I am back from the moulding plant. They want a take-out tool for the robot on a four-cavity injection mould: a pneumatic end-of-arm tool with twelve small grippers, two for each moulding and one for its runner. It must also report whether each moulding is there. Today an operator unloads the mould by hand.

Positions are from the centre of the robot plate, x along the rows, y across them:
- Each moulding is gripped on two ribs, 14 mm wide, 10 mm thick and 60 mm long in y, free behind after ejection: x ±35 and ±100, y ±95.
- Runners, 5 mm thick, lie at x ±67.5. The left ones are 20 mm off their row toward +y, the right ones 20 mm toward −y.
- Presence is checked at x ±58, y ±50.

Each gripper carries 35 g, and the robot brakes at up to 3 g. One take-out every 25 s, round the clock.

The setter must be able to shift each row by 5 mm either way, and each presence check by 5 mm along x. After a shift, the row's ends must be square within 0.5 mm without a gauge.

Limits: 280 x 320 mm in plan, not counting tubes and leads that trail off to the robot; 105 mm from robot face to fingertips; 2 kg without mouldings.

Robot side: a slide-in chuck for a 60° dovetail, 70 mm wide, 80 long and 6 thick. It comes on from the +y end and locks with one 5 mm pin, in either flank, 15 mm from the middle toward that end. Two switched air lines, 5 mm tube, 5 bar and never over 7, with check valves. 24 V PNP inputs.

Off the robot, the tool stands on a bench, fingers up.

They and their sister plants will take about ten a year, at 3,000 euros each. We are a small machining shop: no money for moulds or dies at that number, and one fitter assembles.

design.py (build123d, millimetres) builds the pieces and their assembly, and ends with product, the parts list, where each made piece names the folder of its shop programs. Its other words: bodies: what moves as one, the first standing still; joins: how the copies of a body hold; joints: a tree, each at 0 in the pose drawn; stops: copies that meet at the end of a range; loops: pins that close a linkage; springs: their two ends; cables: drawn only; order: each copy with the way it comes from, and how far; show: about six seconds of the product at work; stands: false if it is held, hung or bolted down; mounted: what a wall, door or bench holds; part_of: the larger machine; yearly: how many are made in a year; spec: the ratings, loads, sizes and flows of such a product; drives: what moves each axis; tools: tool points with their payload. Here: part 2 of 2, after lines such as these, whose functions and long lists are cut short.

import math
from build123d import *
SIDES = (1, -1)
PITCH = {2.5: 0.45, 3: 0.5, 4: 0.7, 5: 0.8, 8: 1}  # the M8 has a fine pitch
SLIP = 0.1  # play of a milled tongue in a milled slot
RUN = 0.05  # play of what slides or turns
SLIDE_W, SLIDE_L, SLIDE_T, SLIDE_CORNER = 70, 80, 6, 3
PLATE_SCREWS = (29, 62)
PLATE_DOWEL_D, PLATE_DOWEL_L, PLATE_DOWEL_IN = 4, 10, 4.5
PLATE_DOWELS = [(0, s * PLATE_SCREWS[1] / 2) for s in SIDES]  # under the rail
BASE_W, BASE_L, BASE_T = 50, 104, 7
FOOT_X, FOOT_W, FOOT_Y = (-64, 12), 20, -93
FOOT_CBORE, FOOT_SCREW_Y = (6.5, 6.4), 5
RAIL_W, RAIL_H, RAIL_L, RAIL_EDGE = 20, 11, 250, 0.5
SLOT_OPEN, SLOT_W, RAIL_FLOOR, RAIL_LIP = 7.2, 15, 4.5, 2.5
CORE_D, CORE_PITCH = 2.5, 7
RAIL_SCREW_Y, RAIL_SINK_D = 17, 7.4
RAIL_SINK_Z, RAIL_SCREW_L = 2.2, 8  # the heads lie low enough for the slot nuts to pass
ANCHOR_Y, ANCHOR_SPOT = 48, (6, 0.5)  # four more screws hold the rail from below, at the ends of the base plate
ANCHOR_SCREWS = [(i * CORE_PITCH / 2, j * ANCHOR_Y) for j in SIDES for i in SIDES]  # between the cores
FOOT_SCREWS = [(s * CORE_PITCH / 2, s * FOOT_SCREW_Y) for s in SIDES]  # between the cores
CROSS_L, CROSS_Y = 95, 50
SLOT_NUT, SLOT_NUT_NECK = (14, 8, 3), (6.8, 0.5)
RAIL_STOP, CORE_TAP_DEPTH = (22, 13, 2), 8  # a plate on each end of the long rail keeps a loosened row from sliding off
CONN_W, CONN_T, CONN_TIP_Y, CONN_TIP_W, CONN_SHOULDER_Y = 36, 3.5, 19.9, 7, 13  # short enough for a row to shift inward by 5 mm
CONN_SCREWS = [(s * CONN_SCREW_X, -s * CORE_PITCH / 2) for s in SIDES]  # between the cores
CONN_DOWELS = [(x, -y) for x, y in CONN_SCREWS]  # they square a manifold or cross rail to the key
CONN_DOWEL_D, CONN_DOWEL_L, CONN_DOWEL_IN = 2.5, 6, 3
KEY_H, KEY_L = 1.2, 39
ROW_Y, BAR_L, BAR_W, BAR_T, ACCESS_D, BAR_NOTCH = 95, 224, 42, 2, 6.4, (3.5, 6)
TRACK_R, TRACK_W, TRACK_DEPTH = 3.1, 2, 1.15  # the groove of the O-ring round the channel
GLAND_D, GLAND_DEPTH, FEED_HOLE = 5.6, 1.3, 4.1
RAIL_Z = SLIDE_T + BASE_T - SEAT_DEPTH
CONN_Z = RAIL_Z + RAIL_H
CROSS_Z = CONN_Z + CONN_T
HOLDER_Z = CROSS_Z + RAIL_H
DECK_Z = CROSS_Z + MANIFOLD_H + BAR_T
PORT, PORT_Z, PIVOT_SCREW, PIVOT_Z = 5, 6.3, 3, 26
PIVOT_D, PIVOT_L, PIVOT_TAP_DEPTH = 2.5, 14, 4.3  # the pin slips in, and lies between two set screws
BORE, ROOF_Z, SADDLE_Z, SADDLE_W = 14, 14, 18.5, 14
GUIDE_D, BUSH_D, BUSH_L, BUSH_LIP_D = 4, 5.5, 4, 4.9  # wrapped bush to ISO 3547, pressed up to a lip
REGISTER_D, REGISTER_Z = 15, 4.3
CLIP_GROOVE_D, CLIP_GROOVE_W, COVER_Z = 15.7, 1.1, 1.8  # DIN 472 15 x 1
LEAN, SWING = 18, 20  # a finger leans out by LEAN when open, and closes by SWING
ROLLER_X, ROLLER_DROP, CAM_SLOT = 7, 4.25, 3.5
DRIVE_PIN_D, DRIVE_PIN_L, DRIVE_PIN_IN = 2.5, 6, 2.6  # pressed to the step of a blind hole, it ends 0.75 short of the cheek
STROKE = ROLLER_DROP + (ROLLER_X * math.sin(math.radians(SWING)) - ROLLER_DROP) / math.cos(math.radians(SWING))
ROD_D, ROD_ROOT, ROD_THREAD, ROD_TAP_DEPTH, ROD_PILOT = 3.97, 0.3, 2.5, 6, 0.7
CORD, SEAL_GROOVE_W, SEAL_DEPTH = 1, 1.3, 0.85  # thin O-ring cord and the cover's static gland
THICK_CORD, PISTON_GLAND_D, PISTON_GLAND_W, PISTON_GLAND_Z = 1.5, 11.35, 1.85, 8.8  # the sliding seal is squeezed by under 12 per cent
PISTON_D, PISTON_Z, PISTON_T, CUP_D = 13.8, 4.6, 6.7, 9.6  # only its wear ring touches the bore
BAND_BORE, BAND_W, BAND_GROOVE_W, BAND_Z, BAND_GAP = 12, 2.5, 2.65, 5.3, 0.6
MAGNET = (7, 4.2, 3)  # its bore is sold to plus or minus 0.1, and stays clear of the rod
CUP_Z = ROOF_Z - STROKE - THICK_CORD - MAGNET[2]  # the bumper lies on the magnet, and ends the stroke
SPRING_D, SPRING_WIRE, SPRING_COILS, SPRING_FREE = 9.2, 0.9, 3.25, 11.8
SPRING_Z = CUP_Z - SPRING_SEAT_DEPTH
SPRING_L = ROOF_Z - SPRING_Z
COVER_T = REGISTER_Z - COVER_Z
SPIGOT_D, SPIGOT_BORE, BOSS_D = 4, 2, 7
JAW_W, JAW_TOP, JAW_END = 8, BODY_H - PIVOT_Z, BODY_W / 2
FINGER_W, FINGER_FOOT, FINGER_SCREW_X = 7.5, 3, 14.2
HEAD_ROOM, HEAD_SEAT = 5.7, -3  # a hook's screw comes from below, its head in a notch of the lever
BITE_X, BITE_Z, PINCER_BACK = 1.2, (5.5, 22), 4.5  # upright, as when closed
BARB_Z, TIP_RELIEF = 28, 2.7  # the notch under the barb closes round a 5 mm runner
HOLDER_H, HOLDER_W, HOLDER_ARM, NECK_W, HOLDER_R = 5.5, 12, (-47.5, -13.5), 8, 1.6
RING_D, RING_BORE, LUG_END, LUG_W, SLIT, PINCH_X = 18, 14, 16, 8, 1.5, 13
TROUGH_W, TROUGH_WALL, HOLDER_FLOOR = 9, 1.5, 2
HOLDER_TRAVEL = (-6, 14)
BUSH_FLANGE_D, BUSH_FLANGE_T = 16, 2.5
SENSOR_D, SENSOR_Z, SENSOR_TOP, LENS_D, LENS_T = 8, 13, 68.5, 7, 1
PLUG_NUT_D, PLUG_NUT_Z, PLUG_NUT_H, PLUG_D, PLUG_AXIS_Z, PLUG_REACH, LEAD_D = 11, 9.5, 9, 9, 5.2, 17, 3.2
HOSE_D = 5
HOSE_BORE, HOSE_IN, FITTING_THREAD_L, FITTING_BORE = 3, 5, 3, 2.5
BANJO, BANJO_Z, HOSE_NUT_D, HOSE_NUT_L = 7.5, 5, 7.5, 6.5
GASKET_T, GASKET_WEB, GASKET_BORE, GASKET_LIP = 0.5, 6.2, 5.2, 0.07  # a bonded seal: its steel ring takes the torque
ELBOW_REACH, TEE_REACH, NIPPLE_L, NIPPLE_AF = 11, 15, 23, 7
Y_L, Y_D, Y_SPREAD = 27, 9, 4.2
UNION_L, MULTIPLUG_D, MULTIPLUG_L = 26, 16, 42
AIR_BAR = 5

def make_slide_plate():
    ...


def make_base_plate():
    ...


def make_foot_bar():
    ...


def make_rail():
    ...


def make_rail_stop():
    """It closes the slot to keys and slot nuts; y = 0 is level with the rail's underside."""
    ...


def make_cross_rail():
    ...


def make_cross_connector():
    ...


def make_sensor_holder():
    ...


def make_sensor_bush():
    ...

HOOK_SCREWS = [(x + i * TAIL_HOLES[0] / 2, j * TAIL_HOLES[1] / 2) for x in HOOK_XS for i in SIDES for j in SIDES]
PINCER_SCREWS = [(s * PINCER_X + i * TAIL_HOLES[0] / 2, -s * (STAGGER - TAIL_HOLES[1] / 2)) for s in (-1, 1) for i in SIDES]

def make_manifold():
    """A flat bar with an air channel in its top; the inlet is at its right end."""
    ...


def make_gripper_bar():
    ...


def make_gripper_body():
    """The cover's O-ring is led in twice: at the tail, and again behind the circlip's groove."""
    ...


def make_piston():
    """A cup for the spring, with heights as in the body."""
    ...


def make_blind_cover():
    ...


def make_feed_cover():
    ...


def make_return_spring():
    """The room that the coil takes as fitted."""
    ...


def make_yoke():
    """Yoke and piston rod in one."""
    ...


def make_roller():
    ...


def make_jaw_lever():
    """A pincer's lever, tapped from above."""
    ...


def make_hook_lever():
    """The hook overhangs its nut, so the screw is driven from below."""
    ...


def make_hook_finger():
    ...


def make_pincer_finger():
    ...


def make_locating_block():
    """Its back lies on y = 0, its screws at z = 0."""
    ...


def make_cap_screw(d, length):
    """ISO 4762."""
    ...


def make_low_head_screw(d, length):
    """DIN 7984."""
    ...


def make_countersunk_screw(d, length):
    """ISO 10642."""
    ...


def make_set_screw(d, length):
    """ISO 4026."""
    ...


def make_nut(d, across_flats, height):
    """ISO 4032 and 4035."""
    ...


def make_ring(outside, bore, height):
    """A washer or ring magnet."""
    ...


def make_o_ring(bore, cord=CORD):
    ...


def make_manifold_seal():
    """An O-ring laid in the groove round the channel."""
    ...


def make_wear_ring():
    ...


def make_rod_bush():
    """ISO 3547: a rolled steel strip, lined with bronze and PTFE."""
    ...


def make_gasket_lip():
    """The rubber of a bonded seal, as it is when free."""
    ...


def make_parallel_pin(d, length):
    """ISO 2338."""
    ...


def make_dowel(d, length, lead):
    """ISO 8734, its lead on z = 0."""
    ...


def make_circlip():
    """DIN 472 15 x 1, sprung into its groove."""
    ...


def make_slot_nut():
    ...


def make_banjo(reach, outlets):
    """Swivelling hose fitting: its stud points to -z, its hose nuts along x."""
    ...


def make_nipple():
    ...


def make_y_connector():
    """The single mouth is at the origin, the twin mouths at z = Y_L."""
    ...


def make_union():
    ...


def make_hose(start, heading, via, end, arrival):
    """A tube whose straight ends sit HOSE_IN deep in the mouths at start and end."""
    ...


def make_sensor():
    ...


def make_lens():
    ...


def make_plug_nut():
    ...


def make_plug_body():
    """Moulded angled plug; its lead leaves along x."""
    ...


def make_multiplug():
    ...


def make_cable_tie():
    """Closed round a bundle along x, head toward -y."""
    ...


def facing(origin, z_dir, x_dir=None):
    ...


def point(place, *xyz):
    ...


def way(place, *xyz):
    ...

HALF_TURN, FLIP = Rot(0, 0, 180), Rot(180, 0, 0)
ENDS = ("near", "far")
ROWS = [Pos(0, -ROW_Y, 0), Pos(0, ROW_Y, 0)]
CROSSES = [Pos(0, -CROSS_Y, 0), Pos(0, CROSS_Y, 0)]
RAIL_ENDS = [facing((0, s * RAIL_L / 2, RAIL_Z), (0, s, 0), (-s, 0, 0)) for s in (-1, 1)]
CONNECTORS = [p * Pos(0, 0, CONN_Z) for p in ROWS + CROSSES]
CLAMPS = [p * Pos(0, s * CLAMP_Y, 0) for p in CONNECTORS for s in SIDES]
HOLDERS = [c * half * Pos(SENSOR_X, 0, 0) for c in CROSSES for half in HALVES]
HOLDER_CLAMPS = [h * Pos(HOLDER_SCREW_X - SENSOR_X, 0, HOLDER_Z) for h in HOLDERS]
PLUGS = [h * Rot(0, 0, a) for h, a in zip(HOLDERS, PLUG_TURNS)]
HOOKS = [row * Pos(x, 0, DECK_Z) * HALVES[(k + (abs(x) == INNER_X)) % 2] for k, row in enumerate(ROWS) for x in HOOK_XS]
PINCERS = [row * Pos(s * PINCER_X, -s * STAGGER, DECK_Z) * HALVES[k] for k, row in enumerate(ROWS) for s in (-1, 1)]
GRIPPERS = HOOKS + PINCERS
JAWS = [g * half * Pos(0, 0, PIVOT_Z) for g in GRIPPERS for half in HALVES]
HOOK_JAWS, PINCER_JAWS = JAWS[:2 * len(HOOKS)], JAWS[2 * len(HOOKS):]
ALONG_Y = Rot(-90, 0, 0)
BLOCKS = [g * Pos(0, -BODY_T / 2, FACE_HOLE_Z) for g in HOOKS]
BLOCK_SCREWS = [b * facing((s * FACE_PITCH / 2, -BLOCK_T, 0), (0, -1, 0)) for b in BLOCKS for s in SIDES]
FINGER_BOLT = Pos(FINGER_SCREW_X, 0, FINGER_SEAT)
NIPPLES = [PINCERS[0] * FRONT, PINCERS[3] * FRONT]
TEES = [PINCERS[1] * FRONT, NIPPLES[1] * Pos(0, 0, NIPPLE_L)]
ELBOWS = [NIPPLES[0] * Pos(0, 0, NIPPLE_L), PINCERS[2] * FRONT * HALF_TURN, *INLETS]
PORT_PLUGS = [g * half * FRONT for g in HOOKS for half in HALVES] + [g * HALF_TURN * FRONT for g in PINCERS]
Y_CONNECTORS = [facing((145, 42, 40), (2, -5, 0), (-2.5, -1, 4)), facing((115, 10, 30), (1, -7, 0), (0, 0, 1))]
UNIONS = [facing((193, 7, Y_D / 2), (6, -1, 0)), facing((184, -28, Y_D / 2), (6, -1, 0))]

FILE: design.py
MULTIPLUG = facing((176, -11, MULTIPLUG_D / 2), (6, -1, 0))
TIE = Pos(103, 1, 12)
ELBOW_MOUTHS = [point(e, ELBOW_REACH, 0, BANJO_Z) for e in ELBOWS]
TEE_MOUTHS = [[point(t, 0, 0, BANJO_Z) + Vector(s * TEE_REACH, 0, 0) for s in (-1, 1)] for t in TEES]
HOSE_Z = DECK_Z + PORT_Z
RIGHT = (1, 0, 0)

if __name__ == "__main__":
    slide_plate, base_plate, foot_bar, rail, cross_rail = make_slide_plate(), make_base_plate(), make_foot_bar(), make_rail(), make_cross_rail()
    rail_stop, connector, holder, bush, manifold, bar = make_rail_stop(), make_cross_connector(), make_sensor_holder(), make_sensor_bush(), make_manifold(), make_gripper_bar()
    body, piston, spring, yoke, roller, jaw = make_gripper_body(), make_piston(), make_return_spring(), make_yoke(), make_roller(), make_jaw_lever()
    hook_lever, wear_ring, rod_bush, manifold_seal = make_hook_lever(), make_wear_ring(), make_rod_bush(), make_manifold_seal()
    feed_cover, blind_cover, hook, pincer, block = make_feed_cover(), make_blind_cover(), make_hook_finger(), make_pincer_finger(), make_locating_block()
    m3x8, m3x10, m3x12, m3x16, m3x20, m4x8, m4x10, m4x12 = (make_cap_screw(*size) for size in ((3, 8), (3, 10), (3, 12), (3, 16), (3, 20), (4, 8), (4, 10), (4, 12)))
    rail_screw, yoke_screw, pivot_screw, port_plug = make_low_head_screw(4, RAIL_SCREW_L), make_countersunk_screw(ROD_THREAD, 6), make_set_screw(PIVOT_SCREW, 3), make_set_screw(PORT, 3)
    finger_nut, sensor_nut, slot_nut = make_nut(3, 5.5, 2.4), make_nut(SENSOR_D, 13, 4), make_slot_nut()
    small_washer, washer_3, washer_4, magnet = make_ring(6, 3.2, 0.5), make_ring(7, 3.2, 0.5), make_ring(9, 4.3, 0.8), make_ring(*MAGNET)
    piston_seal, cover_seal = make_o_ring((BORE + PISTON_GLAND_D) / 2 - THICK_CORD, THICK_CORD), make_o_ring(REGISTER_D - SEAL_DEPTH - CORD)  # stretched into their glands
    bumper, feed_seal = make_o_ring(GUIDE_D, THICK_CORD), make_o_ring(SPIGOT_D)
    pivot_pin, drive_pin, circlip = make_dowel(PIVOT_D, PIVOT_L, 0.4), make_dowel(DRIVE_PIN_D, DRIVE_PIN_L, 0.4), make_circlip()
    plate_dowel, connector_dowel = make_parallel_pin(PLATE_DOWEL_D, PLATE_DOWEL_L), make_parallel_pin(CONN_DOWEL_D, CONN_DOWEL_L)
    elbow, tee, nipple, y_connector, union = make_banjo(ELBOW_REACH, (1,)), make_banjo(TEE_REACH, SIDES), make_nipple(), make_y_connector(), make_union()
    gasket, gasket_ring = make_gasket_lip(), make_ring(NIPPLE_AF, GASKET_WEB, GASKET_T)
    sensor, lens, plug_nut, plug_body = make_sensor(), make_lens(), make_plug_nut(), make_plug_body()
    near_link = make_hose(ELBOW_MOUTHS[0], RIGHT, [(-30, -116, HOSE_Z), (3, -123, HOSE_Z), (28, -128, HOSE_Z)], TEE_MOUTHS[0][0], RIGHT)
    far_link = make_hose(ELBOW_MOUTHS[1], RIGHT, [(-22, 132, HOSE_Z + 2), (18, 117, HOSE_Z)], TEE_MOUTHS[1][0], RIGHT)
    pincer_feed = make_hose(TEE_MOUTHS[1][1], RIGHT, [(109, 111, HOSE_Z), (126, 95, 43), (139, 67, 41)], Y_CONNECTORS[0].position, way(Y_CONNECTORS[0], 0, 0, 1))
    hook_feed = make_hose(ELBOW_MOUTHS[3], (0, -1, 0), [(114, 40, 30)], Y_CONNECTORS[1].position, way(Y_CONNECTORS[1], 0, 0, 1))
    assembly = Compound(children=[
        Pos(0, 0, 0) * slide_plate,  # Slide plate-1
        *[Pos(x, y, SLIDE_T - PLATE_DOWEL_IN) * plate_dowel for x, y in PLATE_DOWELS],  # Plate dowel
        Pos(0, 0, SLIDE_T) * base_plate,  # Base plate-1
        *[Pos(i * PLATE_SCREWS[0] / 2, j * PLATE_SCREWS[1] / 2, SLIDE_T + BASE_T) * m4x12 for i in SIDES for j in SIDES],  # Plate screw
        Pos(0, 0, RAIL_Z) * Rot(0, 0, 90) * rail,  # Rail-1
        *[Pos(0, s * RAIL_SCREW_Y, RAIL_Z + RAIL_SINK_Z) * rail_screw for s in SIDES],  # Rail screw
        *[Pos(x, y, SLIDE_T + ANCHOR_SPOT[1]) * FLIP * m3x10 for x, y in ANCHOR_SCREWS],  # Anchor screw
        *[p * rail_stop for p in RAIL_ENDS],  # Rail stop
        *[p * Pos(s * CORE_PITCH, RAIL_FLOOR / 2, RAIL_STOP[2]) * m3x8 for p in RAIL_ENDS for s in SIDES],  # Stop screw
        Pos(0, FOOT_Y, 0) * foot_bar,  # Foot bar-1
        *[Pos(x, FOOT_Y + y, FOOT_CBORE[1]) * FLIP * m3x10 for x, y in FOOT_SCREWS],  # Foot screw
        *[p * connector for p in CONNECTORS],  # Cross connector
        *[p * Pos(x, y, 0) * FLIP * m3x8 for p in CONNECTORS for x, y in CONN_SCREWS],  # Connector screw
        *[p * Pos(x, y, CONN_T + CONN_DOWEL_IN - CONN_DOWEL_L) * connector_dowel for p in CONNECTORS for x, y in CONN_DOWELS],  # Connector dowel
        *[p * Pos(0, 0, CONN_T) * washer_4 for p in CLAMPS],  # Clamp washer
        *[p * Pos(0, 0, CONN_T + 0.8) * m4x10 for p in CLAMPS],  # Clamp screw
        *[p * Pos(0, 0, -RAIL_LIP) * slot_nut for p in CLAMPS + [h * Rot(0, 0, 90) for h in HOLDER_CLAMPS]],  # Slot nut
        *[p * Pos(0, 0, CROSS_Z) * cross_rail for p in CROSSES],  # Cross rail
        *[p * Pos(0, 0, HOLDER_Z) * holder for p in HOLDERS],  # Sensor holder
        *[p * Pos(0, 0, HOLDER_FLOOR) * m4x8 for p in HOLDER_CLAMPS],  # Holder screw
        *[p * facing((PINCH_X, LUG_W / 2, HOLDER_Z + HOLDER_H / 2), (0, 1, 0)) * m3x8 for p in HOLDERS],  # Pinch screw
        *[p * Pos(0, 0, HOLDER_Z) * bush for p in HOLDERS],  # Sensor bush
        *[p * Pos(0, 0, SENSOR_Z) * sensor for p in HOLDERS],  # Part sensor
        *[p * Pos(0, 0, SENSOR_TOP) * lens for p in HOLDERS],  # Sensor lens
        *[p * Pos(0, 0, HOLDER_Z + HOLDER_H + BUSH_FLANGE_T + 4 * k) * Rot(0, 0, 30 * k) * sensor_nut for p in HOLDERS for k in range(2)],  # Sensor nut
        *[p * Pos(0, 0, PLUG_NUT_Z) * plug_nut for p in PLUGS],  # Sensor plug nut
        *[p * plug_body for p in PLUGS],  # Sensor plug
        *[p * Pos(0, 0, CROSS_Z) * manifold for p in ROWS],  # Manifold
        *[p * Pos(0, 0, DECK_Z - BAR_T - TRACK_DEPTH / 2) * manifold_seal for p in ROWS],  # Manifold seal
        *[p * Pos(0, 0, DECK_Z - BAR_T) * bar for p in ROWS],  # Gripper bar
        *[g * Pos(0, 0, CORD / 2 - GLAND_DEPTH) * feed_seal for g in HOOKS],  # Feed seal
        *[p * Pos(x, y, CROSS_Z) * FLIP * m3x16 for p in ROWS for x, y in HOOK_SCREWS],  # Hook tail screw
        *[p * Pos(x, y, DECK_Z - BAR_T) * FLIP * m3x8 for p in ROWS for x, y in PINCER_SCREWS],  # Pincer tail screw
        *[g * body for g in GRIPPERS],  # Gripper body
        *[g * Pos(0, 0, ROOF_Z) * rod_bush for g in GRIPPERS],  # Rod bush
        *[g * piston for g in GRIPPERS],  # Piston
        *[g * Pos(0, 0, BAND_Z + (BAND_GROOVE_W - BAND_W) / 2) * wear_ring for g in GRIPPERS],  # Wear ring
        *[g * Pos(0, 0, PISTON_GLAND_Z + PISTON_GLAND_W / 2) * piston_seal for g in GRIPPERS],  # Piston seal
        *[g * Pos(0, 0, CUP_Z) * magnet for g in GRIPPERS],  # Piston magnet
        *[g * Pos(0, 0, CUP_Z + MAGNET[2] + THICK_CORD / 2) * bumper for g in GRIPPERS],  # Bumper
        *[g * Pos(0, 0, SPRING_Z) * spring for g in GRIPPERS],  # Return spring
        *[g * Pos(0, 0, COVER_Z) * feed_cover for g in HOOKS],  # Feed cover
        *[g * Pos(0, 0, COVER_Z) * blind_cover for g in PINCERS],  # Blind cover
        *[g * Pos(0, 0, COVER_Z + COVER_T / 2) * cover_seal for g in GRIPPERS],  # Cover seal
        *[g * Pos(0, 0, COVER_Z) * circlip for g in GRIPPERS],  # Circlip
        *[g * Pos(0, 0, SADDLE_Z) * yoke for g in GRIPPERS],  # Yoke
        *[g * Pos(0, 0, PISTON_Z) * FLIP * yoke_screw for g in GRIPPERS],  # Yoke screw
        *[j * Pos(ROLLER_X, -RUN - DRIVE_PIN_IN, -ROLLER_DROP) * ALONG_Y * drive_pin for j in JAWS],  # Drive pin
        *[j * Pos(ROLLER_X, SLIP, -ROLLER_DROP) * ALONG_Y * roller for j in JAWS],  # Roller
        *[j * hook_lever for j in HOOK_JAWS],  # Hook lever
        *[j * jaw for j in PINCER_JAWS],  # Jaw lever
        *[g * Pos(0, -PIVOT_L / 2, PIVOT_Z) * ALONG_Y * pivot_pin for g in GRIPPERS],  # Pivot pin
        *[j * Pos(0, PIVOT_L / 2 + 3, 0) * ALONG_Y * pivot_screw for j in JAWS],  # Pivot screw
        *[j * hook for j in HOOK_JAWS],  # Hook finger
        *[j * Pos(FINGER_SCREW_X, 0, HEAD_SEAT) * FLIP * m3x12 for j in HOOK_JAWS],  # Hook screw
        *[j * FINGER_BOLT * Rot(0, 0, 30) * finger_nut for j in HOOK_JAWS],  # Finger nut
        *[j * pincer for j in PINCER_JAWS],  # Pincer finger
        *[j * FINGER_BOLT * small_washer for j in PINCER_JAWS],  # Finger washer
        *[j * FINGER_BOLT * Pos(0, 0, 0.5) * m3x8 for j in PINCER_JAWS],  # Finger screw
        *[p * block for p in BLOCKS],  # Locating block
        *[p * washer_3 for p in BLOCK_SCREWS],  # Block washer
        *[p * Pos(0, 0, 0.5) * m3x20 for p in BLOCK_SCREWS],  # Block screw
        *[p * Pos(0, 0, -0.2) * port_plug for p in PORT_PLUGS],  # Port plug
        *[p * nipple for p in NIPPLES],  # Extension nipple
        *[p * elbow for p in ELBOWS],  # Banjo elbow
        *[p * tee for p in TEES],  # Banjo tee
        *[p * gasket for p in NIPPLES + ELBOWS + TEES],  # Fitting gasket
        *[p * gasket_ring for p in NIPPLES + ELBOWS + TEES],  # Gasket ring
        Pos(0, 0, 0) * near_link,  # Near link hose-1
        Pos(0, 0, 0) * far_link,  # Far link hose-1
        Pos(0, 0, 0) * pincer_feed,  # Pincer feed hose-1
        Pos(0, 0, 0) * hook_feed,  # Hook feed hose-1
        *[p * y_connector for p in Y_CONNECTORS],  # Y connector
        *[p * union for p in UNIONS],  # Supply union
        MULTIPLUG * make_multiplug(),  # Robot plug-1
        TIE * make_cable_tie(),  # Cable tie-1
    ])


# ---------------------------------------------------------------- product

def copies(name, *numbers):
    return [f"{name}-{n}" for n in numbers]


def share(name, k, each):
    """The copies of the k-th unit, where every unit has so many."""
    return copies(name, *range(each * (k - 1) + 1, each * k + 1))


def put(names, direction=None, travel=None, **more):
    return {"put": names, **({"from": list(direction), "travel": travel} if direction else {}), **more}


def thread(d, start, end, male=False):
    return {"male": male, "d": d, "pitch": PITCH[d], "from": list(start), "to": list(end)}


def made(folder, material, finish):
    return {"folder": folder, "material": material, "finish": finish}


def black(standard):
    return {"bought": standard, "finish": "blackened steel"}


def unit(name, material, finish, grams, **more):
    return {"bought": name, "material": material, "finish": finish, "grams": grams, **more}


def hose_piece(length):
    return unit(f"polyurethane air tube 5 x 3, 10 bar, {length} long", "TPU", "white plastic", round(0.015 * length, 1), tube=HOSE_D, flexible=True)


ALLOY, PROFILE, SILVER, ABOVE, BELOW = "aluminium 6061-T6", "aluminium 6063-T6", "anodised aluminium", (0, 0, 1), (0, 0, -1)
HARD_COAT = "#807c58 hard anodised aluminium"
STUD_THREAD = thread(PORT, (0, 0, GASKET_T), (0, 0, -FITTING_THREAD_L), male=True)
SENSOR_NAME, PLUG_NAME = "diffuse photoelectric sensor M8 x 1, 24 V DC, 20 mA, PNP, range 50 mm", "moulded angled sensor plug M8, 3 pins, 60 V, 3 A"
GASKET_NAME = "bonded seal for M5 air fittings, 5.2 x 7 x 0.5, steel and nitrile, 10 bar"

pieces = {
    "Slide plate": made("slide_plate", ALLOY, SILVER),
    "Base plate": made("base_plate", ALLOY, SILVER),
    "Foot bar": made("foot_bar", ALLOY, "aluminium"),
    "Rail": made("rail", PROFILE, SILVER),
    "Rail stop": made("rail_stop", "aluminium 5052-H32", SILVER),
    "Cross rail": made("cross_rail", PROFILE, SILVER),
    "Cross connector": made("cross_connector", ALLOY, "black anodised aluminium"),
    "Sensor holder": made("sensor_holder", ALLOY, SILVER),
    "Sensor bush": made("sensor_bush", ALLOY, "black anodised aluminium"),
    "Manifold": made("manifold", PROFILE, SILVER),
    "Gripper bar": made("gripper_bar", "aluminium 5052-H32", SILVER),
    "Gripper body": made("gripper_body", ALLOY, "hard anodised aluminium"),
    "Piston": made("piston", ALLOY, "aluminium"),
    "Return spring": made("return_spring", "spring steel", "steel"),
    "Feed cover": made("feed_cover", ALLOY, "aluminium"),
    "Blind cover": made("blind_cover", ALLOY, "aluminium"),
    "Yoke": made("yoke", "steel C45", "blackened steel"),
    "Roller": made("roller", "phosphor bronze", "bronze"),
    "Jaw lever": made("jaw_lever", "aluminium 7075-T6", HARD_COAT),
    "Hook lever": made("hook_lever", "aluminium 7075-T6", HARD_COAT),
    "Hook finger": made("hook_finger", "steel C45", "blackened steel"),
    "Pincer finger": made("pincer_finger", "steel C45", "blackened steel"),
    "Locating block": made("locating_block", "acetal (POM)", "#c02430 plastic"),
    "Plate screw": black("ISO4762 M4x12"),
    "Rail screw": unit("low-head socket screw DIN 7984 M4 x 8, 8.8", "steel", "blackened steel", 1.3, threads=[thread(4, (0, 0, 0), (0, 0, -RAIL_SCREW_L), male=True)]),
    "Clamp screw": black("ISO4762 M4x10"),
    **{name: black("ISO4762 M3x10") for name in ("Anchor screw", "Foot screw")},
    **{name: black("ISO4762 M3x8") for name in ("Connector screw", "Pinch screw", "Pincer tail screw", "Finger screw", "Stop screw")},
    "Holder screw": black("ISO4762 M4x8"),
    "Hook tail screw": black("ISO4762 M3x16"),
    "Block screw": black("ISO4762 M3x20"),
    "Yoke screw": black("ISO10642 M2.5x6"),
    "Hook screw": black("ISO4762 M3x12"),
    "Pivot screw": black("ISO4026 M3x3"),
    "Plate dowel": {"bought": f"ISO2338 {PLATE_DOWEL_D}x{PLATE_DOWEL_L}"},
    "Connector dowel": {"bought": f"ISO2338 {CONN_DOWEL_D}x{CONN_DOWEL_L}"},
    "Port plug": black("ISO4026 M5x3"),  # bears only the air, 14 N at 7 bar
    "Finger nut": {"bought": "ISO4032 M3"},
    "Sensor nut": {"bought": "ISO4035 M8x1", "finish": "nickel"},
    "Clamp washer": {"bought": "ISO7089 M4"},
    "Block washer": {"bought": "ISO7089 M3"},
    "Finger washer": unit("small washer ISO 7092 M3", "steel", "zinc steel", 0.08),
    "Slot nut": unit("T-slot nut M4, 14 x 8 x 3.5, steel", "steel", "zinc steel", 2.5, threads=[thread(4, (0, 0, SLOT_NUT_NECK[1]), (0, 0, -SLOT_NUT[2]))]),
    **{name: {"bought": f"ORING {bore:g}x{cord}", "material": "rubber NBR"} for name, bore, cord in (
        ("Piston seal", BORE - 2 * THICK_CORD, THICK_CORD), ("Cover seal", REGISTER_D - 2 * CORD, CORD), ("Bumper", GUIDE_D, THICK_CORD), ("Feed seal", SPIGOT_D, CORD))},
    "Manifold seal": unit("O-ring 132 x 1.5, NBR 70", "rubber NBR", "black rubber", 0.9),
    "Wear ring": unit("split piston guide ring 14 x 12 x 2.5, PTFE with bronze", "PTFE", "#6b5236 plastic", 0.3, flexible=True),
    "Rod bush": unit("wrapped composite bush 4 x 5.5 x 4", "mild steel strip with sintered bronze and PTFE lining", "tin-plated steel", 0.34),
    "Piston magnet": unit("ring magnet 7 x 4.2 x 3, magnetised along, neodymium", "neodymium magnet", "nickel", 0.55),
    "Circlip": unit("bore circlip DIN 472 15 x 1, groove 15.7 x 1.1", "spring steel", "blackened steel", 0.57, flexible=True),
    "Pivot pin": unit("hardened dowel pin 2.5 m6 x 14, steel, ISO 8734", "hardened steel, 60 HRC", "ground steel", 0.54),
    "Drive pin": unit("hardened dowel pin 2.5 m6 x 6, steel, ISO 8734", "hardened steel, 60 HRC", "ground steel", 0.23),
    "Extension nipple": unit("air extension fitting M5, 23 long, 10 bar", "brass", "nickel", 6.5, threads=[STUD_THREAD, thread(PORT, (0, 0, NIPPLE_L), (0, 0, NIPPLE_L - PORT))]),
    "Banjo elbow": unit("swivelling banjo elbow fitting M5, 5 mm tube, 10 bar", "brass", "nickel", 5, threads=[STUD_THREAD]),
    "Banjo tee": unit("swivelling banjo tee fitting M5, 5 mm tube, 10 bar", "brass", "nickel", 8, threads=[STUD_THREAD]),
    "Fitting gasket": unit(GASKET_NAME, "rubber NBR", "black rubber", 0.01),
    "Gasket ring": unit(GASKET_NAME, "steel", "zinc steel", 0.03),
    "Y connector": unit("push-in Y connector, 5 mm tube, 10 bar", "PBT", "black plastic", 4),
    "Supply union": unit("push-in straight union, 5 mm tube, 10 bar", "PBT", "#2b3a7a plastic", 3),
    "Near link hose": hose_piece(120), "Far link hose": hose_piece(122), "Pincer feed hose": hose_piece(117), "Hook feed hose": hose_piece(84),
    "Part sensor": unit(SENSOR_NAME, "brass", "nickel", 11, threads=[thread(SENSOR_D, (0, 0, SENSOR_TOP - SENSOR_Z), (0, 0, 0), male=True)]),
    "Sensor lens": unit(SENSOR_NAME, "acrylic", "#4a1018 plastic", 0.05),
    "Sensor plug nut": unit(PLUG_NAME, "brass", "brass", 4, threads=[thread(SENSOR_D, (0, 0, PLUG_NUT_H), (0, 0, SENSOR_Z - PLUG_NUT_Z))]),
    "Sensor plug": unit(PLUG_NAME, "PVC", "black plastic", 2),
    "Robot plug": unit("moulded multipole signal plug, 8 pins, 30 V, 2 A", "PA6", "black plastic", 12),
    "Cable tie": unit("cable tie 2.5 x 100, nylon, 80 N", "pa66", "natural white nylon", 0.3, flexible=True),
}
pieces["Sensor bush"]["threads"] = [thread(SENSOR_D, (0, 0, 0), (0, 0, HOLDER_H + BUSH_FLANGE_T))]

bodies = {"frame": ["Slide plate-1", "Base plate-1", "Rail-1", *copies("Rail stop", 1, 2)]}
joins, joints, stops, loops, springs, drives, tools, order = [], [], [], [], [], [], [], []
NEWTONS_A_BAR, MOST_BAR = math.pi * BORE ** 2 / 40, 7
SPRING_RATE = 81500 * SPRING_WIRE ** 4 / (8 * SPRING_COILS * (SPRING_D - SPRING_WIRE) ** 3)
SEAL_DRAG = 0.13 * math.pi * BORE  # 5.7 N running, and 17 N after a dwell, which the spring's 20 N with the jaws shut overcome
LOSS = SPRING_RATE * (SPRING_FREE - SPRING_L + STROKE) + SEAL_DRAG  # what spring and seal take with the jaws shut
THRUST, MOST_THRUST = (round(bar * NEWTONS_A_BAR - LOSS) for bar in (AIR_BAR, MOST_BAR))  # 51 and 82 N; at 5 bar each jaw has 160 N mm
PAYLOAD_KG = 0.035
GRIP_MOMENT = round(15 * 9.81 * PAYLOAD_KG * BARB_Z)  # N mm that a jaw needs, to press with 15 times the payload's weight at its tip
GRIPPER_NAMES = [f"hook {n + 1}" for n in range(len(HOOKS))] + [f"pincer {n + 1}" for n in range(len(PINCERS))]
FITTINGS = [["Extension nipple-1", "Banjo elbow-1"], ["Banjo tee-1"], ["Banjo elbow-2"], ["Extension nipple-2", "Banjo tee-2"]]
GASKETS = {fitting: [f"Fitting gasket-{n}", f"Gasket ring-{n}"] for n, fitting in enumerate(copies("Extension nipple", 1, 2) + copies("Banjo elbow", 1, 2, 3, 4) + copies("Banjo tee", 1, 2), 1)}
row_parts = [[], []]
joins += [[dowel, "Slide plate-1", "press"] for dowel in copies("Plate dowel", 1, 2)]
# The rail screws are tightened to 1.5 N m, which their seats across the core bear with 120 MPa.
locked = [(screw, host) for screws, host in (
    (copies("Plate screw", 1, 2, 3, 4), "Slide plate-1"), (copies("Rail screw", 1, 2), "Base plate-1"), (copies("Anchor screw", 1, 2, 3, 4) + copies("Stop screw", 1, 2, 3, 4), "Rail-1")) for screw in screws]

for n, (name, g) in enumerate(zip(GRIPPER_NAMES, GRIPPERS), 1):
    p = n - len(HOOKS)  # its number among the pincers
    is_hook = p < 1
    row = (n - 1) // 4 if is_hook else (p - 1) // 2
    body_, bush_, piston_, band_, seal_, magnet_, bumper_, spring_, yoke_, screw_, ring_, clip_, pivot_ = (f"{piece}-{n}" for piece in (
        "Gripper body", "Rod bush", "Piston", "Wear ring", "Piston seal", "Piston magnet", "Bumper", "Return spring", "Yoke", "Yoke screw", "Cover seal", "Circlip", "Pivot pin"))
    cover_ = f"Feed cover-{n}" if is_hook else f"Blind cover-{p}"
    plugs_ = share("Port plug", n, 2) if is_hook else copies("Port plug", 2 * len(HOOKS) + p)
    pins_, rollers_, keepers_ = share("Drive pin", n, 2), share("Roller", n, 2), share("Pivot screw", n, 2)
    jaws_, fingers_, unders_, bolts_ = (share(piece, n if is_hook else p, 2) for piece in (
        ("Hook lever", "Hook finger", "Finger nut", "Hook screw") if is_hook else ("Jaw lever", "Pincer finger", "Finger washer", "Finger screw")))
    outside_ = [[f"Locating block-{n}"], share("Block washer", n, 2), share("Block screw", n, 2)] if is_hook else [c for f in FITTINGS[p - 1] for c in (GASKETS[f], [f])]
    across, back = [way(g, s, 0, 0) for s in SIDES], [way(g, 0, s, 0) for s in SIDES]

    row_parts[row] += [body_, bush_, spring_, cover_, ring_, clip_, pivot_, *keepers_, *plugs_, *sum(outside_, [])]
    bodies[f"{name} piston"] = [piston_, band_, seal_, magnet_, bumper_, yoke_, screw_, *pins_, *rollers_]  # each roller turns on its pin
    joins += [[bush_, body_, "press"], [magnet_, piston_, "glue"], *[[pin, yoke_, "press"] for pin in pins_]]
    joins += [[screw_, piston_, "glue"], *[[plug, body_, "glue"] for plug in plugs_]]  # anaerobic sealant
    locked += [(screw_, yoke_), *[(keeper, body_) for keeper in keepers_], *zip(bolts_, unders_ if is_hook else jaws_)]
    locked += [(screw, body_) for screw in outside_[2]] if is_hook else zip(FITTINGS[p - 1], [body_, *FITTINGS[p - 1]])
    joints.append({"name": name, "type": "slide", "on": f"{ENDS[row]} row", "moves": f"{name} piston", "at": list(point(g, 0, 0, CUP_Z)), "axis": ABOVE, "range": [0, STROKE]})
    stops += [{"joint": name, "at": 0, "between": [yoke_, body_]}, {"joint": name, "at": STROKE, "between": [bumper_, body_]}]
    springs.append({"copy": spring_, "from": [f"{name} piston", list(point(g, 0, 0, SPRING_Z))], "to": [f"{ENDS[row]} row", list(point(g, 0, 0, ROOF_Z))]})
    drives.append({"joint": name, "by": [body_, piston_], "rated": THRUST, "peak": MOST_THRUST, "speed": 40, "brake": False})
    tools.append({"on": fingers_[0], "at": list(point(g, 0, 0, PIVOT_Z + (BITE_Z[1] if is_hook else (BITE_Z[1] + BARB_Z) / 2))), "payload_kg": PAYLOAD_KG})
    for k, s in enumerate(SIDES):
        lever = f"{name} jaw {'ab'[k]}"
        bodies[lever] = [jaws_[k], fingers_[k], unders_[k], bolts_[k]]
        joints.append({"name": lever, "type": "hinge", "on": f"{ENDS[row]} row", "moves": lever, "at": list(point(g, 0, 0, PIVOT_Z)), "axis": list(back[1 - k]), "range": [0, SWING]})
        loops.append({"between": [lever, f"{name} piston"], "type": "slot", "at": list(point(g, s * ROLLER_X, s * JAW_W / 4, PIVOT_Z - ROLLER_DROP)), "axis": list(back[0]), "along": list(across[k])})
        order.append({"group": lever, "steps": [
            put([jaws_[k]]), put([fingers_[k]], ABOVE, 12), put([unders_[k]], across[k], 14),
            put([bolts_[k]], BELOW, 22) if is_hook else put([bolts_[k]], path=[[0, 0, 8.2], list(across[k] * 14)])]})

    order += [
        {"group": f"{name} piston", "steps": [put([piston_]), put([band_], BELOW, 6), put([seal_], ABOVE, 6), put([magnet_], ABOVE, 8), put([bumper_], ABOVE, 8), put([spring_], ABOVE, 10)]},
        {"group": f"{name} yoke", "steps": [put([yoke_]), *[put([c], d, 10) for group in (pins_, rollers_) for c, d in zip(group, back)]]},
        {"group": f"{name} cover", "steps": [put([cover_]), put([ring_], ABOVE, 5)]},
        {"group": name, "steps": [
            put([body_]), put([bush_], BELOW, 20), put([f"@{name} yoke"], ABOVE, 25), put([f"@{name} piston"], BELOW, 16), put([screw_], BELOW, 14), put([f"@{name} cover"], BELOW, 8), put([clip_], BELOW, 8),
            *[put([f"@{name} jaw {k}"], d, 24) for k, d in zip("ab", across)], put(keepers_[1:], back[1], 6), put([pivot_], back[0], 20), put(keepers_[:1], back[0], 6),
            *[put([c], d, 8) for c, d in zip(plugs_[::-1], back)], *[put(c, back[1], 25) for c in outside_]]}]

# Hand-set axes: each is held by screws that draw slot nuts against the rail's lips.
CROSS_IN = 2 * (CROSS_Y - CONN_TIP_Y)
CROSS_OUT = ROW_Y - CROSS_Y - 2 * CONN_TIP_Y
ROW_OUT = RAIL_L / 2 - ROW_Y - KEY_L / 2  # there the key meets the rail stop
settings = []


def clamp_parts(k):
    return [f"Cross connector-{k}", *share("Clamp washer", k, 2), *share("Clamp screw", k, 2), *share("Slot nut", k, 2), *share("Connector screw", k, 2), *share("Connector dowel", k, 2)]


def clamp_steps(k):
    return [put([f"Cross connector-{k}"]), put(share("Clamp washer", k, 2), ABOVE, 5), put(share("Clamp screw", k, 2), ABOVE, 14), put(share("Slot nut", k, 2), BELOW, 8)]


for k, (end, out) in enumerate(zip(ENDS, (-1, 1)), 1):
    row, cross, axis = f"{end} row", f"{end} cross rail", (0, out, 0)
    inlet_ = f"Banjo elbow-{k + 2}"
    locked.append((inlet_, f"Manifold-{k}"))
    for number, host in ((k, f"Manifold-{k}"), (k + 2, f"Cross rail-{k}")):
        joins += [[dowel, host, "press"] for dowel in share("Connector dowel", number, 2)]
        locked += [(screw, host) for screw in share("Connector screw", number, 2)]
        order.append({"group": f"dowelled {host}", "steps": [put([host]), put(share("Connector dowel", number, 2), BELOW, 8)]})
    hoses_ = ["Near link hose-1"] if k == 1 else ["Far link hose-1", "Pincer feed hose-1", "Hook feed hose-1", "Y connector-1", "Y connector-2"]
    bodies[row] = [f"Manifold-{k}", f"Manifold seal-{k}", f"Gripper bar-{k}", *clamp_parts(k), *share("Feed seal", k, 4), *share("Hook tail screw", k, 16), *share("Pincer tail screw", k, 4),
                   *GASKETS[inlet_], inlet_, *hoses_, *row_parts[k - 1]]
    bodies[cross] = [f"Cross rail-{k}", *clamp_parts(k + 2), *share("Holder screw", k, 2), *share("Slot nut", k + 4, 2)]
    settings += [
        {"name": cross, "type": "slide", "on": "frame", "moves": cross, "at": [0, out * CROSS_Y, CONN_Z], "axis": axis, "range": [-CROSS_IN, CROSS_OUT], "holds_by": [f"Slot nut-{2 * k + 3}", "Rail-1"]},
        {"name": row, "type": "slide", "on": "frame", "moves": row, "at": [0, out * ROW_Y, CONN_Z], "axis": axis, "range": [-CROSS_OUT, ROW_OUT],
         "holds_by": [f"Slot nut-{2 * k - 1}", "Rail-1"]}]
    stops += [{"joint": cross, "at": -CROSS_IN, "between": [f"Cross connector-{k + 2}", f"Cross connector-{5 - k}"]}, {"joint": cross, "at": CROSS_OUT, "between": [f"Cross connector-{k + 2}", f"Cross connector-{k}"]}]
    stops += [{"joint": row, "at": -CROSS_OUT, "between": [f"Cross connector-{k}", f"Cross connector-{k + 2}"]}, {"joint": row, "at": ROW_OUT, "between": [f"Cross connector-{k}", f"Rail stop-{k}"]}]
    order += [
        {"group": row, "steps": [
            *clamp_steps(k), put([f"@dowelled Manifold-{k}"], ABOVE, 12), put(share("Connector screw", k, 2), BELOW, 14), put(GASKETS[inlet_], RIGHT, 8), put([inlet_], RIGHT, 8),
            put([f"Manifold seal-{k}"], ABOVE, 5), put([f"Gripper bar-{k}"], ABOVE, 10), put(share("Feed seal", k, 4), ABOVE, 5),
            *[put([f"@hook {n}"], ABOVE, 60) for n in range(4 * k - 3, 4 * k + 1)], put(share("Hook tail screw", k, 16), BELOW, 20),
            *[put([f"@pincer {n}"], (0, out, 0) if n in (2, 3) else ABOVE, 60) for n in (2 * k - 1, 2 * k)], put(share("Pincer tail screw", k, 4), BELOW, 20)]},
        {"group": cross, "steps": [*clamp_steps(k + 2), put([f"@dowelled Cross rail-{k}"], ABOVE, 12), put(share("Connector screw", k + 2, 2), BELOW, 14)]}]

holder_steps = []
for n, h in enumerate(HOLDERS, 1):
    name, outward = f"sensor {n}", way(h, 1, 0, 0)
    holder_, pinch_, bush_, sensor_, lens_, nut_, plug_, screw_ = (f"{piece}-{n}" for piece in (
        "Sensor holder", "Pinch screw", "Sensor bush", "Part sensor", "Sensor lens", "Sensor plug nut", "Sensor plug", "Holder screw"))
    bodies[name] = [holder_, pinch_, bush_, sensor_, lens_, nut_, plug_, *share("Sensor nut", n, 2)]
    joins.append([holder_, bush_, "clamp"])
    settings.append({"name": name, "type": "slide", "on": f"{ENDS[(n - 1) // 2]} cross rail", "moves": name, "at": list(HOLDER_CLAMPS[n - 1].position), "axis": list(outward),
                     "range": list(HOLDER_TRAVEL), "holds_by": [screw_, holder_]})
    stops += [{"joint": name, "at": end, "between": [holder_, screw_]} for end in HOLDER_TRAVEL]
    order.append({"group": name, "steps": [
        put([holder_]), put([bush_], ABOVE, 10), put([pinch_], way(h, 0, 1, 0), 12), put([sensor_, lens_], ABOVE, 40), *[put([c], ABOVE, 26) for c in share("Sensor nut", n, 2)], put([nut_, plug_], BELOW, 10)]})
    holder_steps.append([put([f"Slot nut-{8 + n}"], outward, 26), put([f"@{name}"], outward, 45), put([screw_], ABOVE, 16)])

HOSE_ENDS = {"Near link hose-1": ("Banjo elbow-1", "Banjo tee-1"), "Far link hose-1": ("Banjo elbow-2", "Banjo tee-2"),
             "Pincer feed hose-1": ("Banjo tee-2", "Y connector-1"), "Hook feed hose-1": ("Banjo elbow-4", "Y connector-2")}
joins += [[hose, fitting, "press"] for hose, fittings in HOSE_ENDS.items() for fitting in fittings]  # union nuts and collets grip the tubes
joins += [[*pair, "glue"] for pair in locked]  # removable threadlocker

order += [
    put(["Slide plate-1"]), put(copies("Plate dowel", 1, 2), ABOVE, 8), put(["Base plate-1"], ABOVE, 10), put(copies("Plate screw", 1, 2, 3, 4), ABOVE, 16),
    put(["Rail-1"], ABOVE, 10), put(copies("Rail screw", 1, 2), ABOVE, 20), put(copies("Anchor screw", 1, 2, 3, 4), BELOW, 20),
    put(["Foot bar-1"], BELOW, 10), put(copies("Foot screw", 1, 2), BELOW, 20),
    *[step for k, (end, out) in enumerate(zip(ENDS, (-1, 1))) for step in (
        put([f"@{end} cross rail"], (0, out, 0), 105), *holder_steps[2 * k], *holder_steps[2 * k + 1], put([f"@{end} row"], (0, out, 0), 60),
        put([f"Rail stop-{k + 1}"], (0, out, 0), 10), put(share("Stop screw", k + 1, 2), (0, out, 0), 14))],
    *[put([hose], in_place="threaded") for hose in HOSE_ENDS],  # each tube is bent and pushed into its fittings
    *[put([f"Y connector-{n}"], way(p, 0, 0, 1), 10) for n, p in enumerate(Y_CONNECTORS, 1)],
    put(["Supply union-1", "Supply union-2", "Robot plug-1"], ABOVE, 20), put(["Cable tie-1"], in_place="tied")]


def line(d, finish, *through):
    return {"d": d, "finish": finish, "through": [[on, list(at), list(Vector(heading).normalized())] for on, at, heading in through]}


def branch(k, s):
    """One of the twin mouths of a Y connector."""
    return "far row", point(Y_CONNECTORS[k], s * Y_SPREAD, 0, Y_L - HOSE_IN), way(Y_CONNECTORS[k], 0, 0, 1)


def supply(k):
    return "frame", point(UNIONS[k], 0, 0, HOSE_IN), way(UNIONS[k], 0, 0, 1)

def sensor_lead(n, lane, *via):
    """From a sensor's plug, through the tie in its own lane, to the robot plug."""
    y, z = (LEAD_D / 2 * s for s in lane)
    return line(LEAD_D, "black rubber", (f"sensor {n}", point(PLUGS[n - 1], PLUG_REACH, 0, PLUG_AXIS_Z), way(PLUGS[n - 1], 1, 0, 0)), *[("frame", *v) for v in via],
                ("frame", point(TIE, 0, y, z), RIGHT), ("frame", (145, -1 + y, 9 + z), (10, -1, -0.5)), ("frame", MULTIPLUG.position + Vector(0, y, z), RIGHT))


# Air: two circuits of 5 bar from 3/2 valves on the robot, each through a union and a Y connector.
#   Union 1 feeds the four pincers by the banjo tees and elbows; union 2 feeds the eight hooks by the manifolds.
# Electric: one rail, 24 V DC, 80 mA, from the robot's short-circuit-proof input card through the robot plug (pin 1 +24 V, pin 2 0 V).
#   Part sensors 1 to 4 take 20 mA each by their own 3 x 0.25 mm2 leads, and switch inputs 1 to 4 (pins 3 to 6).
#   The stop button, the valves' coils and the mould interlock belong to the robot.
cables = [
    line(HOSE_D, "white plastic", branch(0, 1), ("frame", (156, -8, 42), (-0.1, -1, 0)), ("frame", (148, -50, 41), (-0.3, -1, 0)), ("frame", (126, -98, 41), (-0.6, -1, 0)),
         ("near row", TEE_MOUTHS[0][1] - Vector(HOSE_IN, 0, 0), (-1, 0, 0))),
    line(HOSE_D, "white plastic", branch(0, -1), ("frame", (171, 5, 28), (1, -0.2, -1)), supply(0)),
    line(HOSE_D, "white plastic", branch(1, 1), ("frame", (120, -48, 33), (0, -1, -0.1)), ("near row", ELBOW_MOUTHS[2] - Vector(0, HOSE_IN, 0), (0, -1, 0))),
    line(HOSE_D, "white plastic", branch(1, -1), ("frame", (138, -32, 20), (1, 0, -0.3)), supply(1)),
    sensor_lead(1, (-1, -1), ((84, -10, 7), (1, 1, 0.2))),
    sensor_lead(2, (-1, 1), ((-44, -6, 9), (1, 1, 0.6)), ((-4, 9, 28), RIGHT), ((30, 3, 25), (1, -0.1, -0.2))),
    sensor_lead(3, (1, -1), ((86, 12, 8), (1, -1, 0.2))),
    sensor_lead(4, (1, 1), ((-36, 27, 18), (0.5, 0.1, 1)), ((0, 31, 37), RIGHT), ((44, 19, 30), (1, -0.35, -0.3))),
]


def air(inlet, outlet):
    return {"of": "air", "bar": AIR_BAR, "in": list(inlet), "out": list(outlet), "bore": 1.5}


HOOK_NAMES, PINCER_NAMES = GRIPPER_NAMES[:len(HOOKS)], GRIPPER_NAMES[len(HOOKS):]

product = {
    "name": "Twelve-gripper pneumatic end-of-arm tool",
    "yearly": 10,
    "part_of": "take-out robot of an injection moulding machine",
    "stands": False,
    "mounted": ["Slide plate-1"],
    "pieces": pieces,
    "bodies": bodies,
    "joins": joins,
    "joints": settings + joints,
    "stops": stops,
    "loops": loops,
    "springs": springs,
    "drives": drives,
    "tools": tools,
    "cables": cables,
    "order": order,
    "show": [
        {"move": {name: STROKE for name in HOOK_NAMES}, "seconds": 1},
        {"move": {name: STROKE for name in PINCER_NAMES}, "seconds": 1},
        {"move": {name: 0 for name in PINCER_NAMES}, "seconds": 1},
        {"move": {name: 0 for name in HOOK_NAMES}, "seconds": 1},
        {"move": {name: STROKE for name in GRIPPER_NAMES}, "seconds": 1},
        {"move": {name: 0 for name in GRIPPER_NAMES}, "seconds": 1}],
    "spec": {
        "grams": 1500,
        "volts": 24,
        "size": [None, None, 91],
        "work": [{"drive": name, "by": "fluid", "out": f"{name} jaw a", "travel": SWING, "newtons": GRIP_MOMENT, "rated": THRUST} for name in (HOOK_NAMES[0], PINCER_NAMES[0])],
        "loads": [{"in": copy, "bar": MOST_BAR} for copy in ("Gripper body-1", "Manifold-1")],
        "flows": [air(Y_CONNECTORS[1].position, point(HOOKS[4], 0, 0, COVER_Z)), air(Y_CONNECTORS[0].position, point(PINCERS[2], 0, -REGISTER_D / 2, PORT_Z))],
    },
}
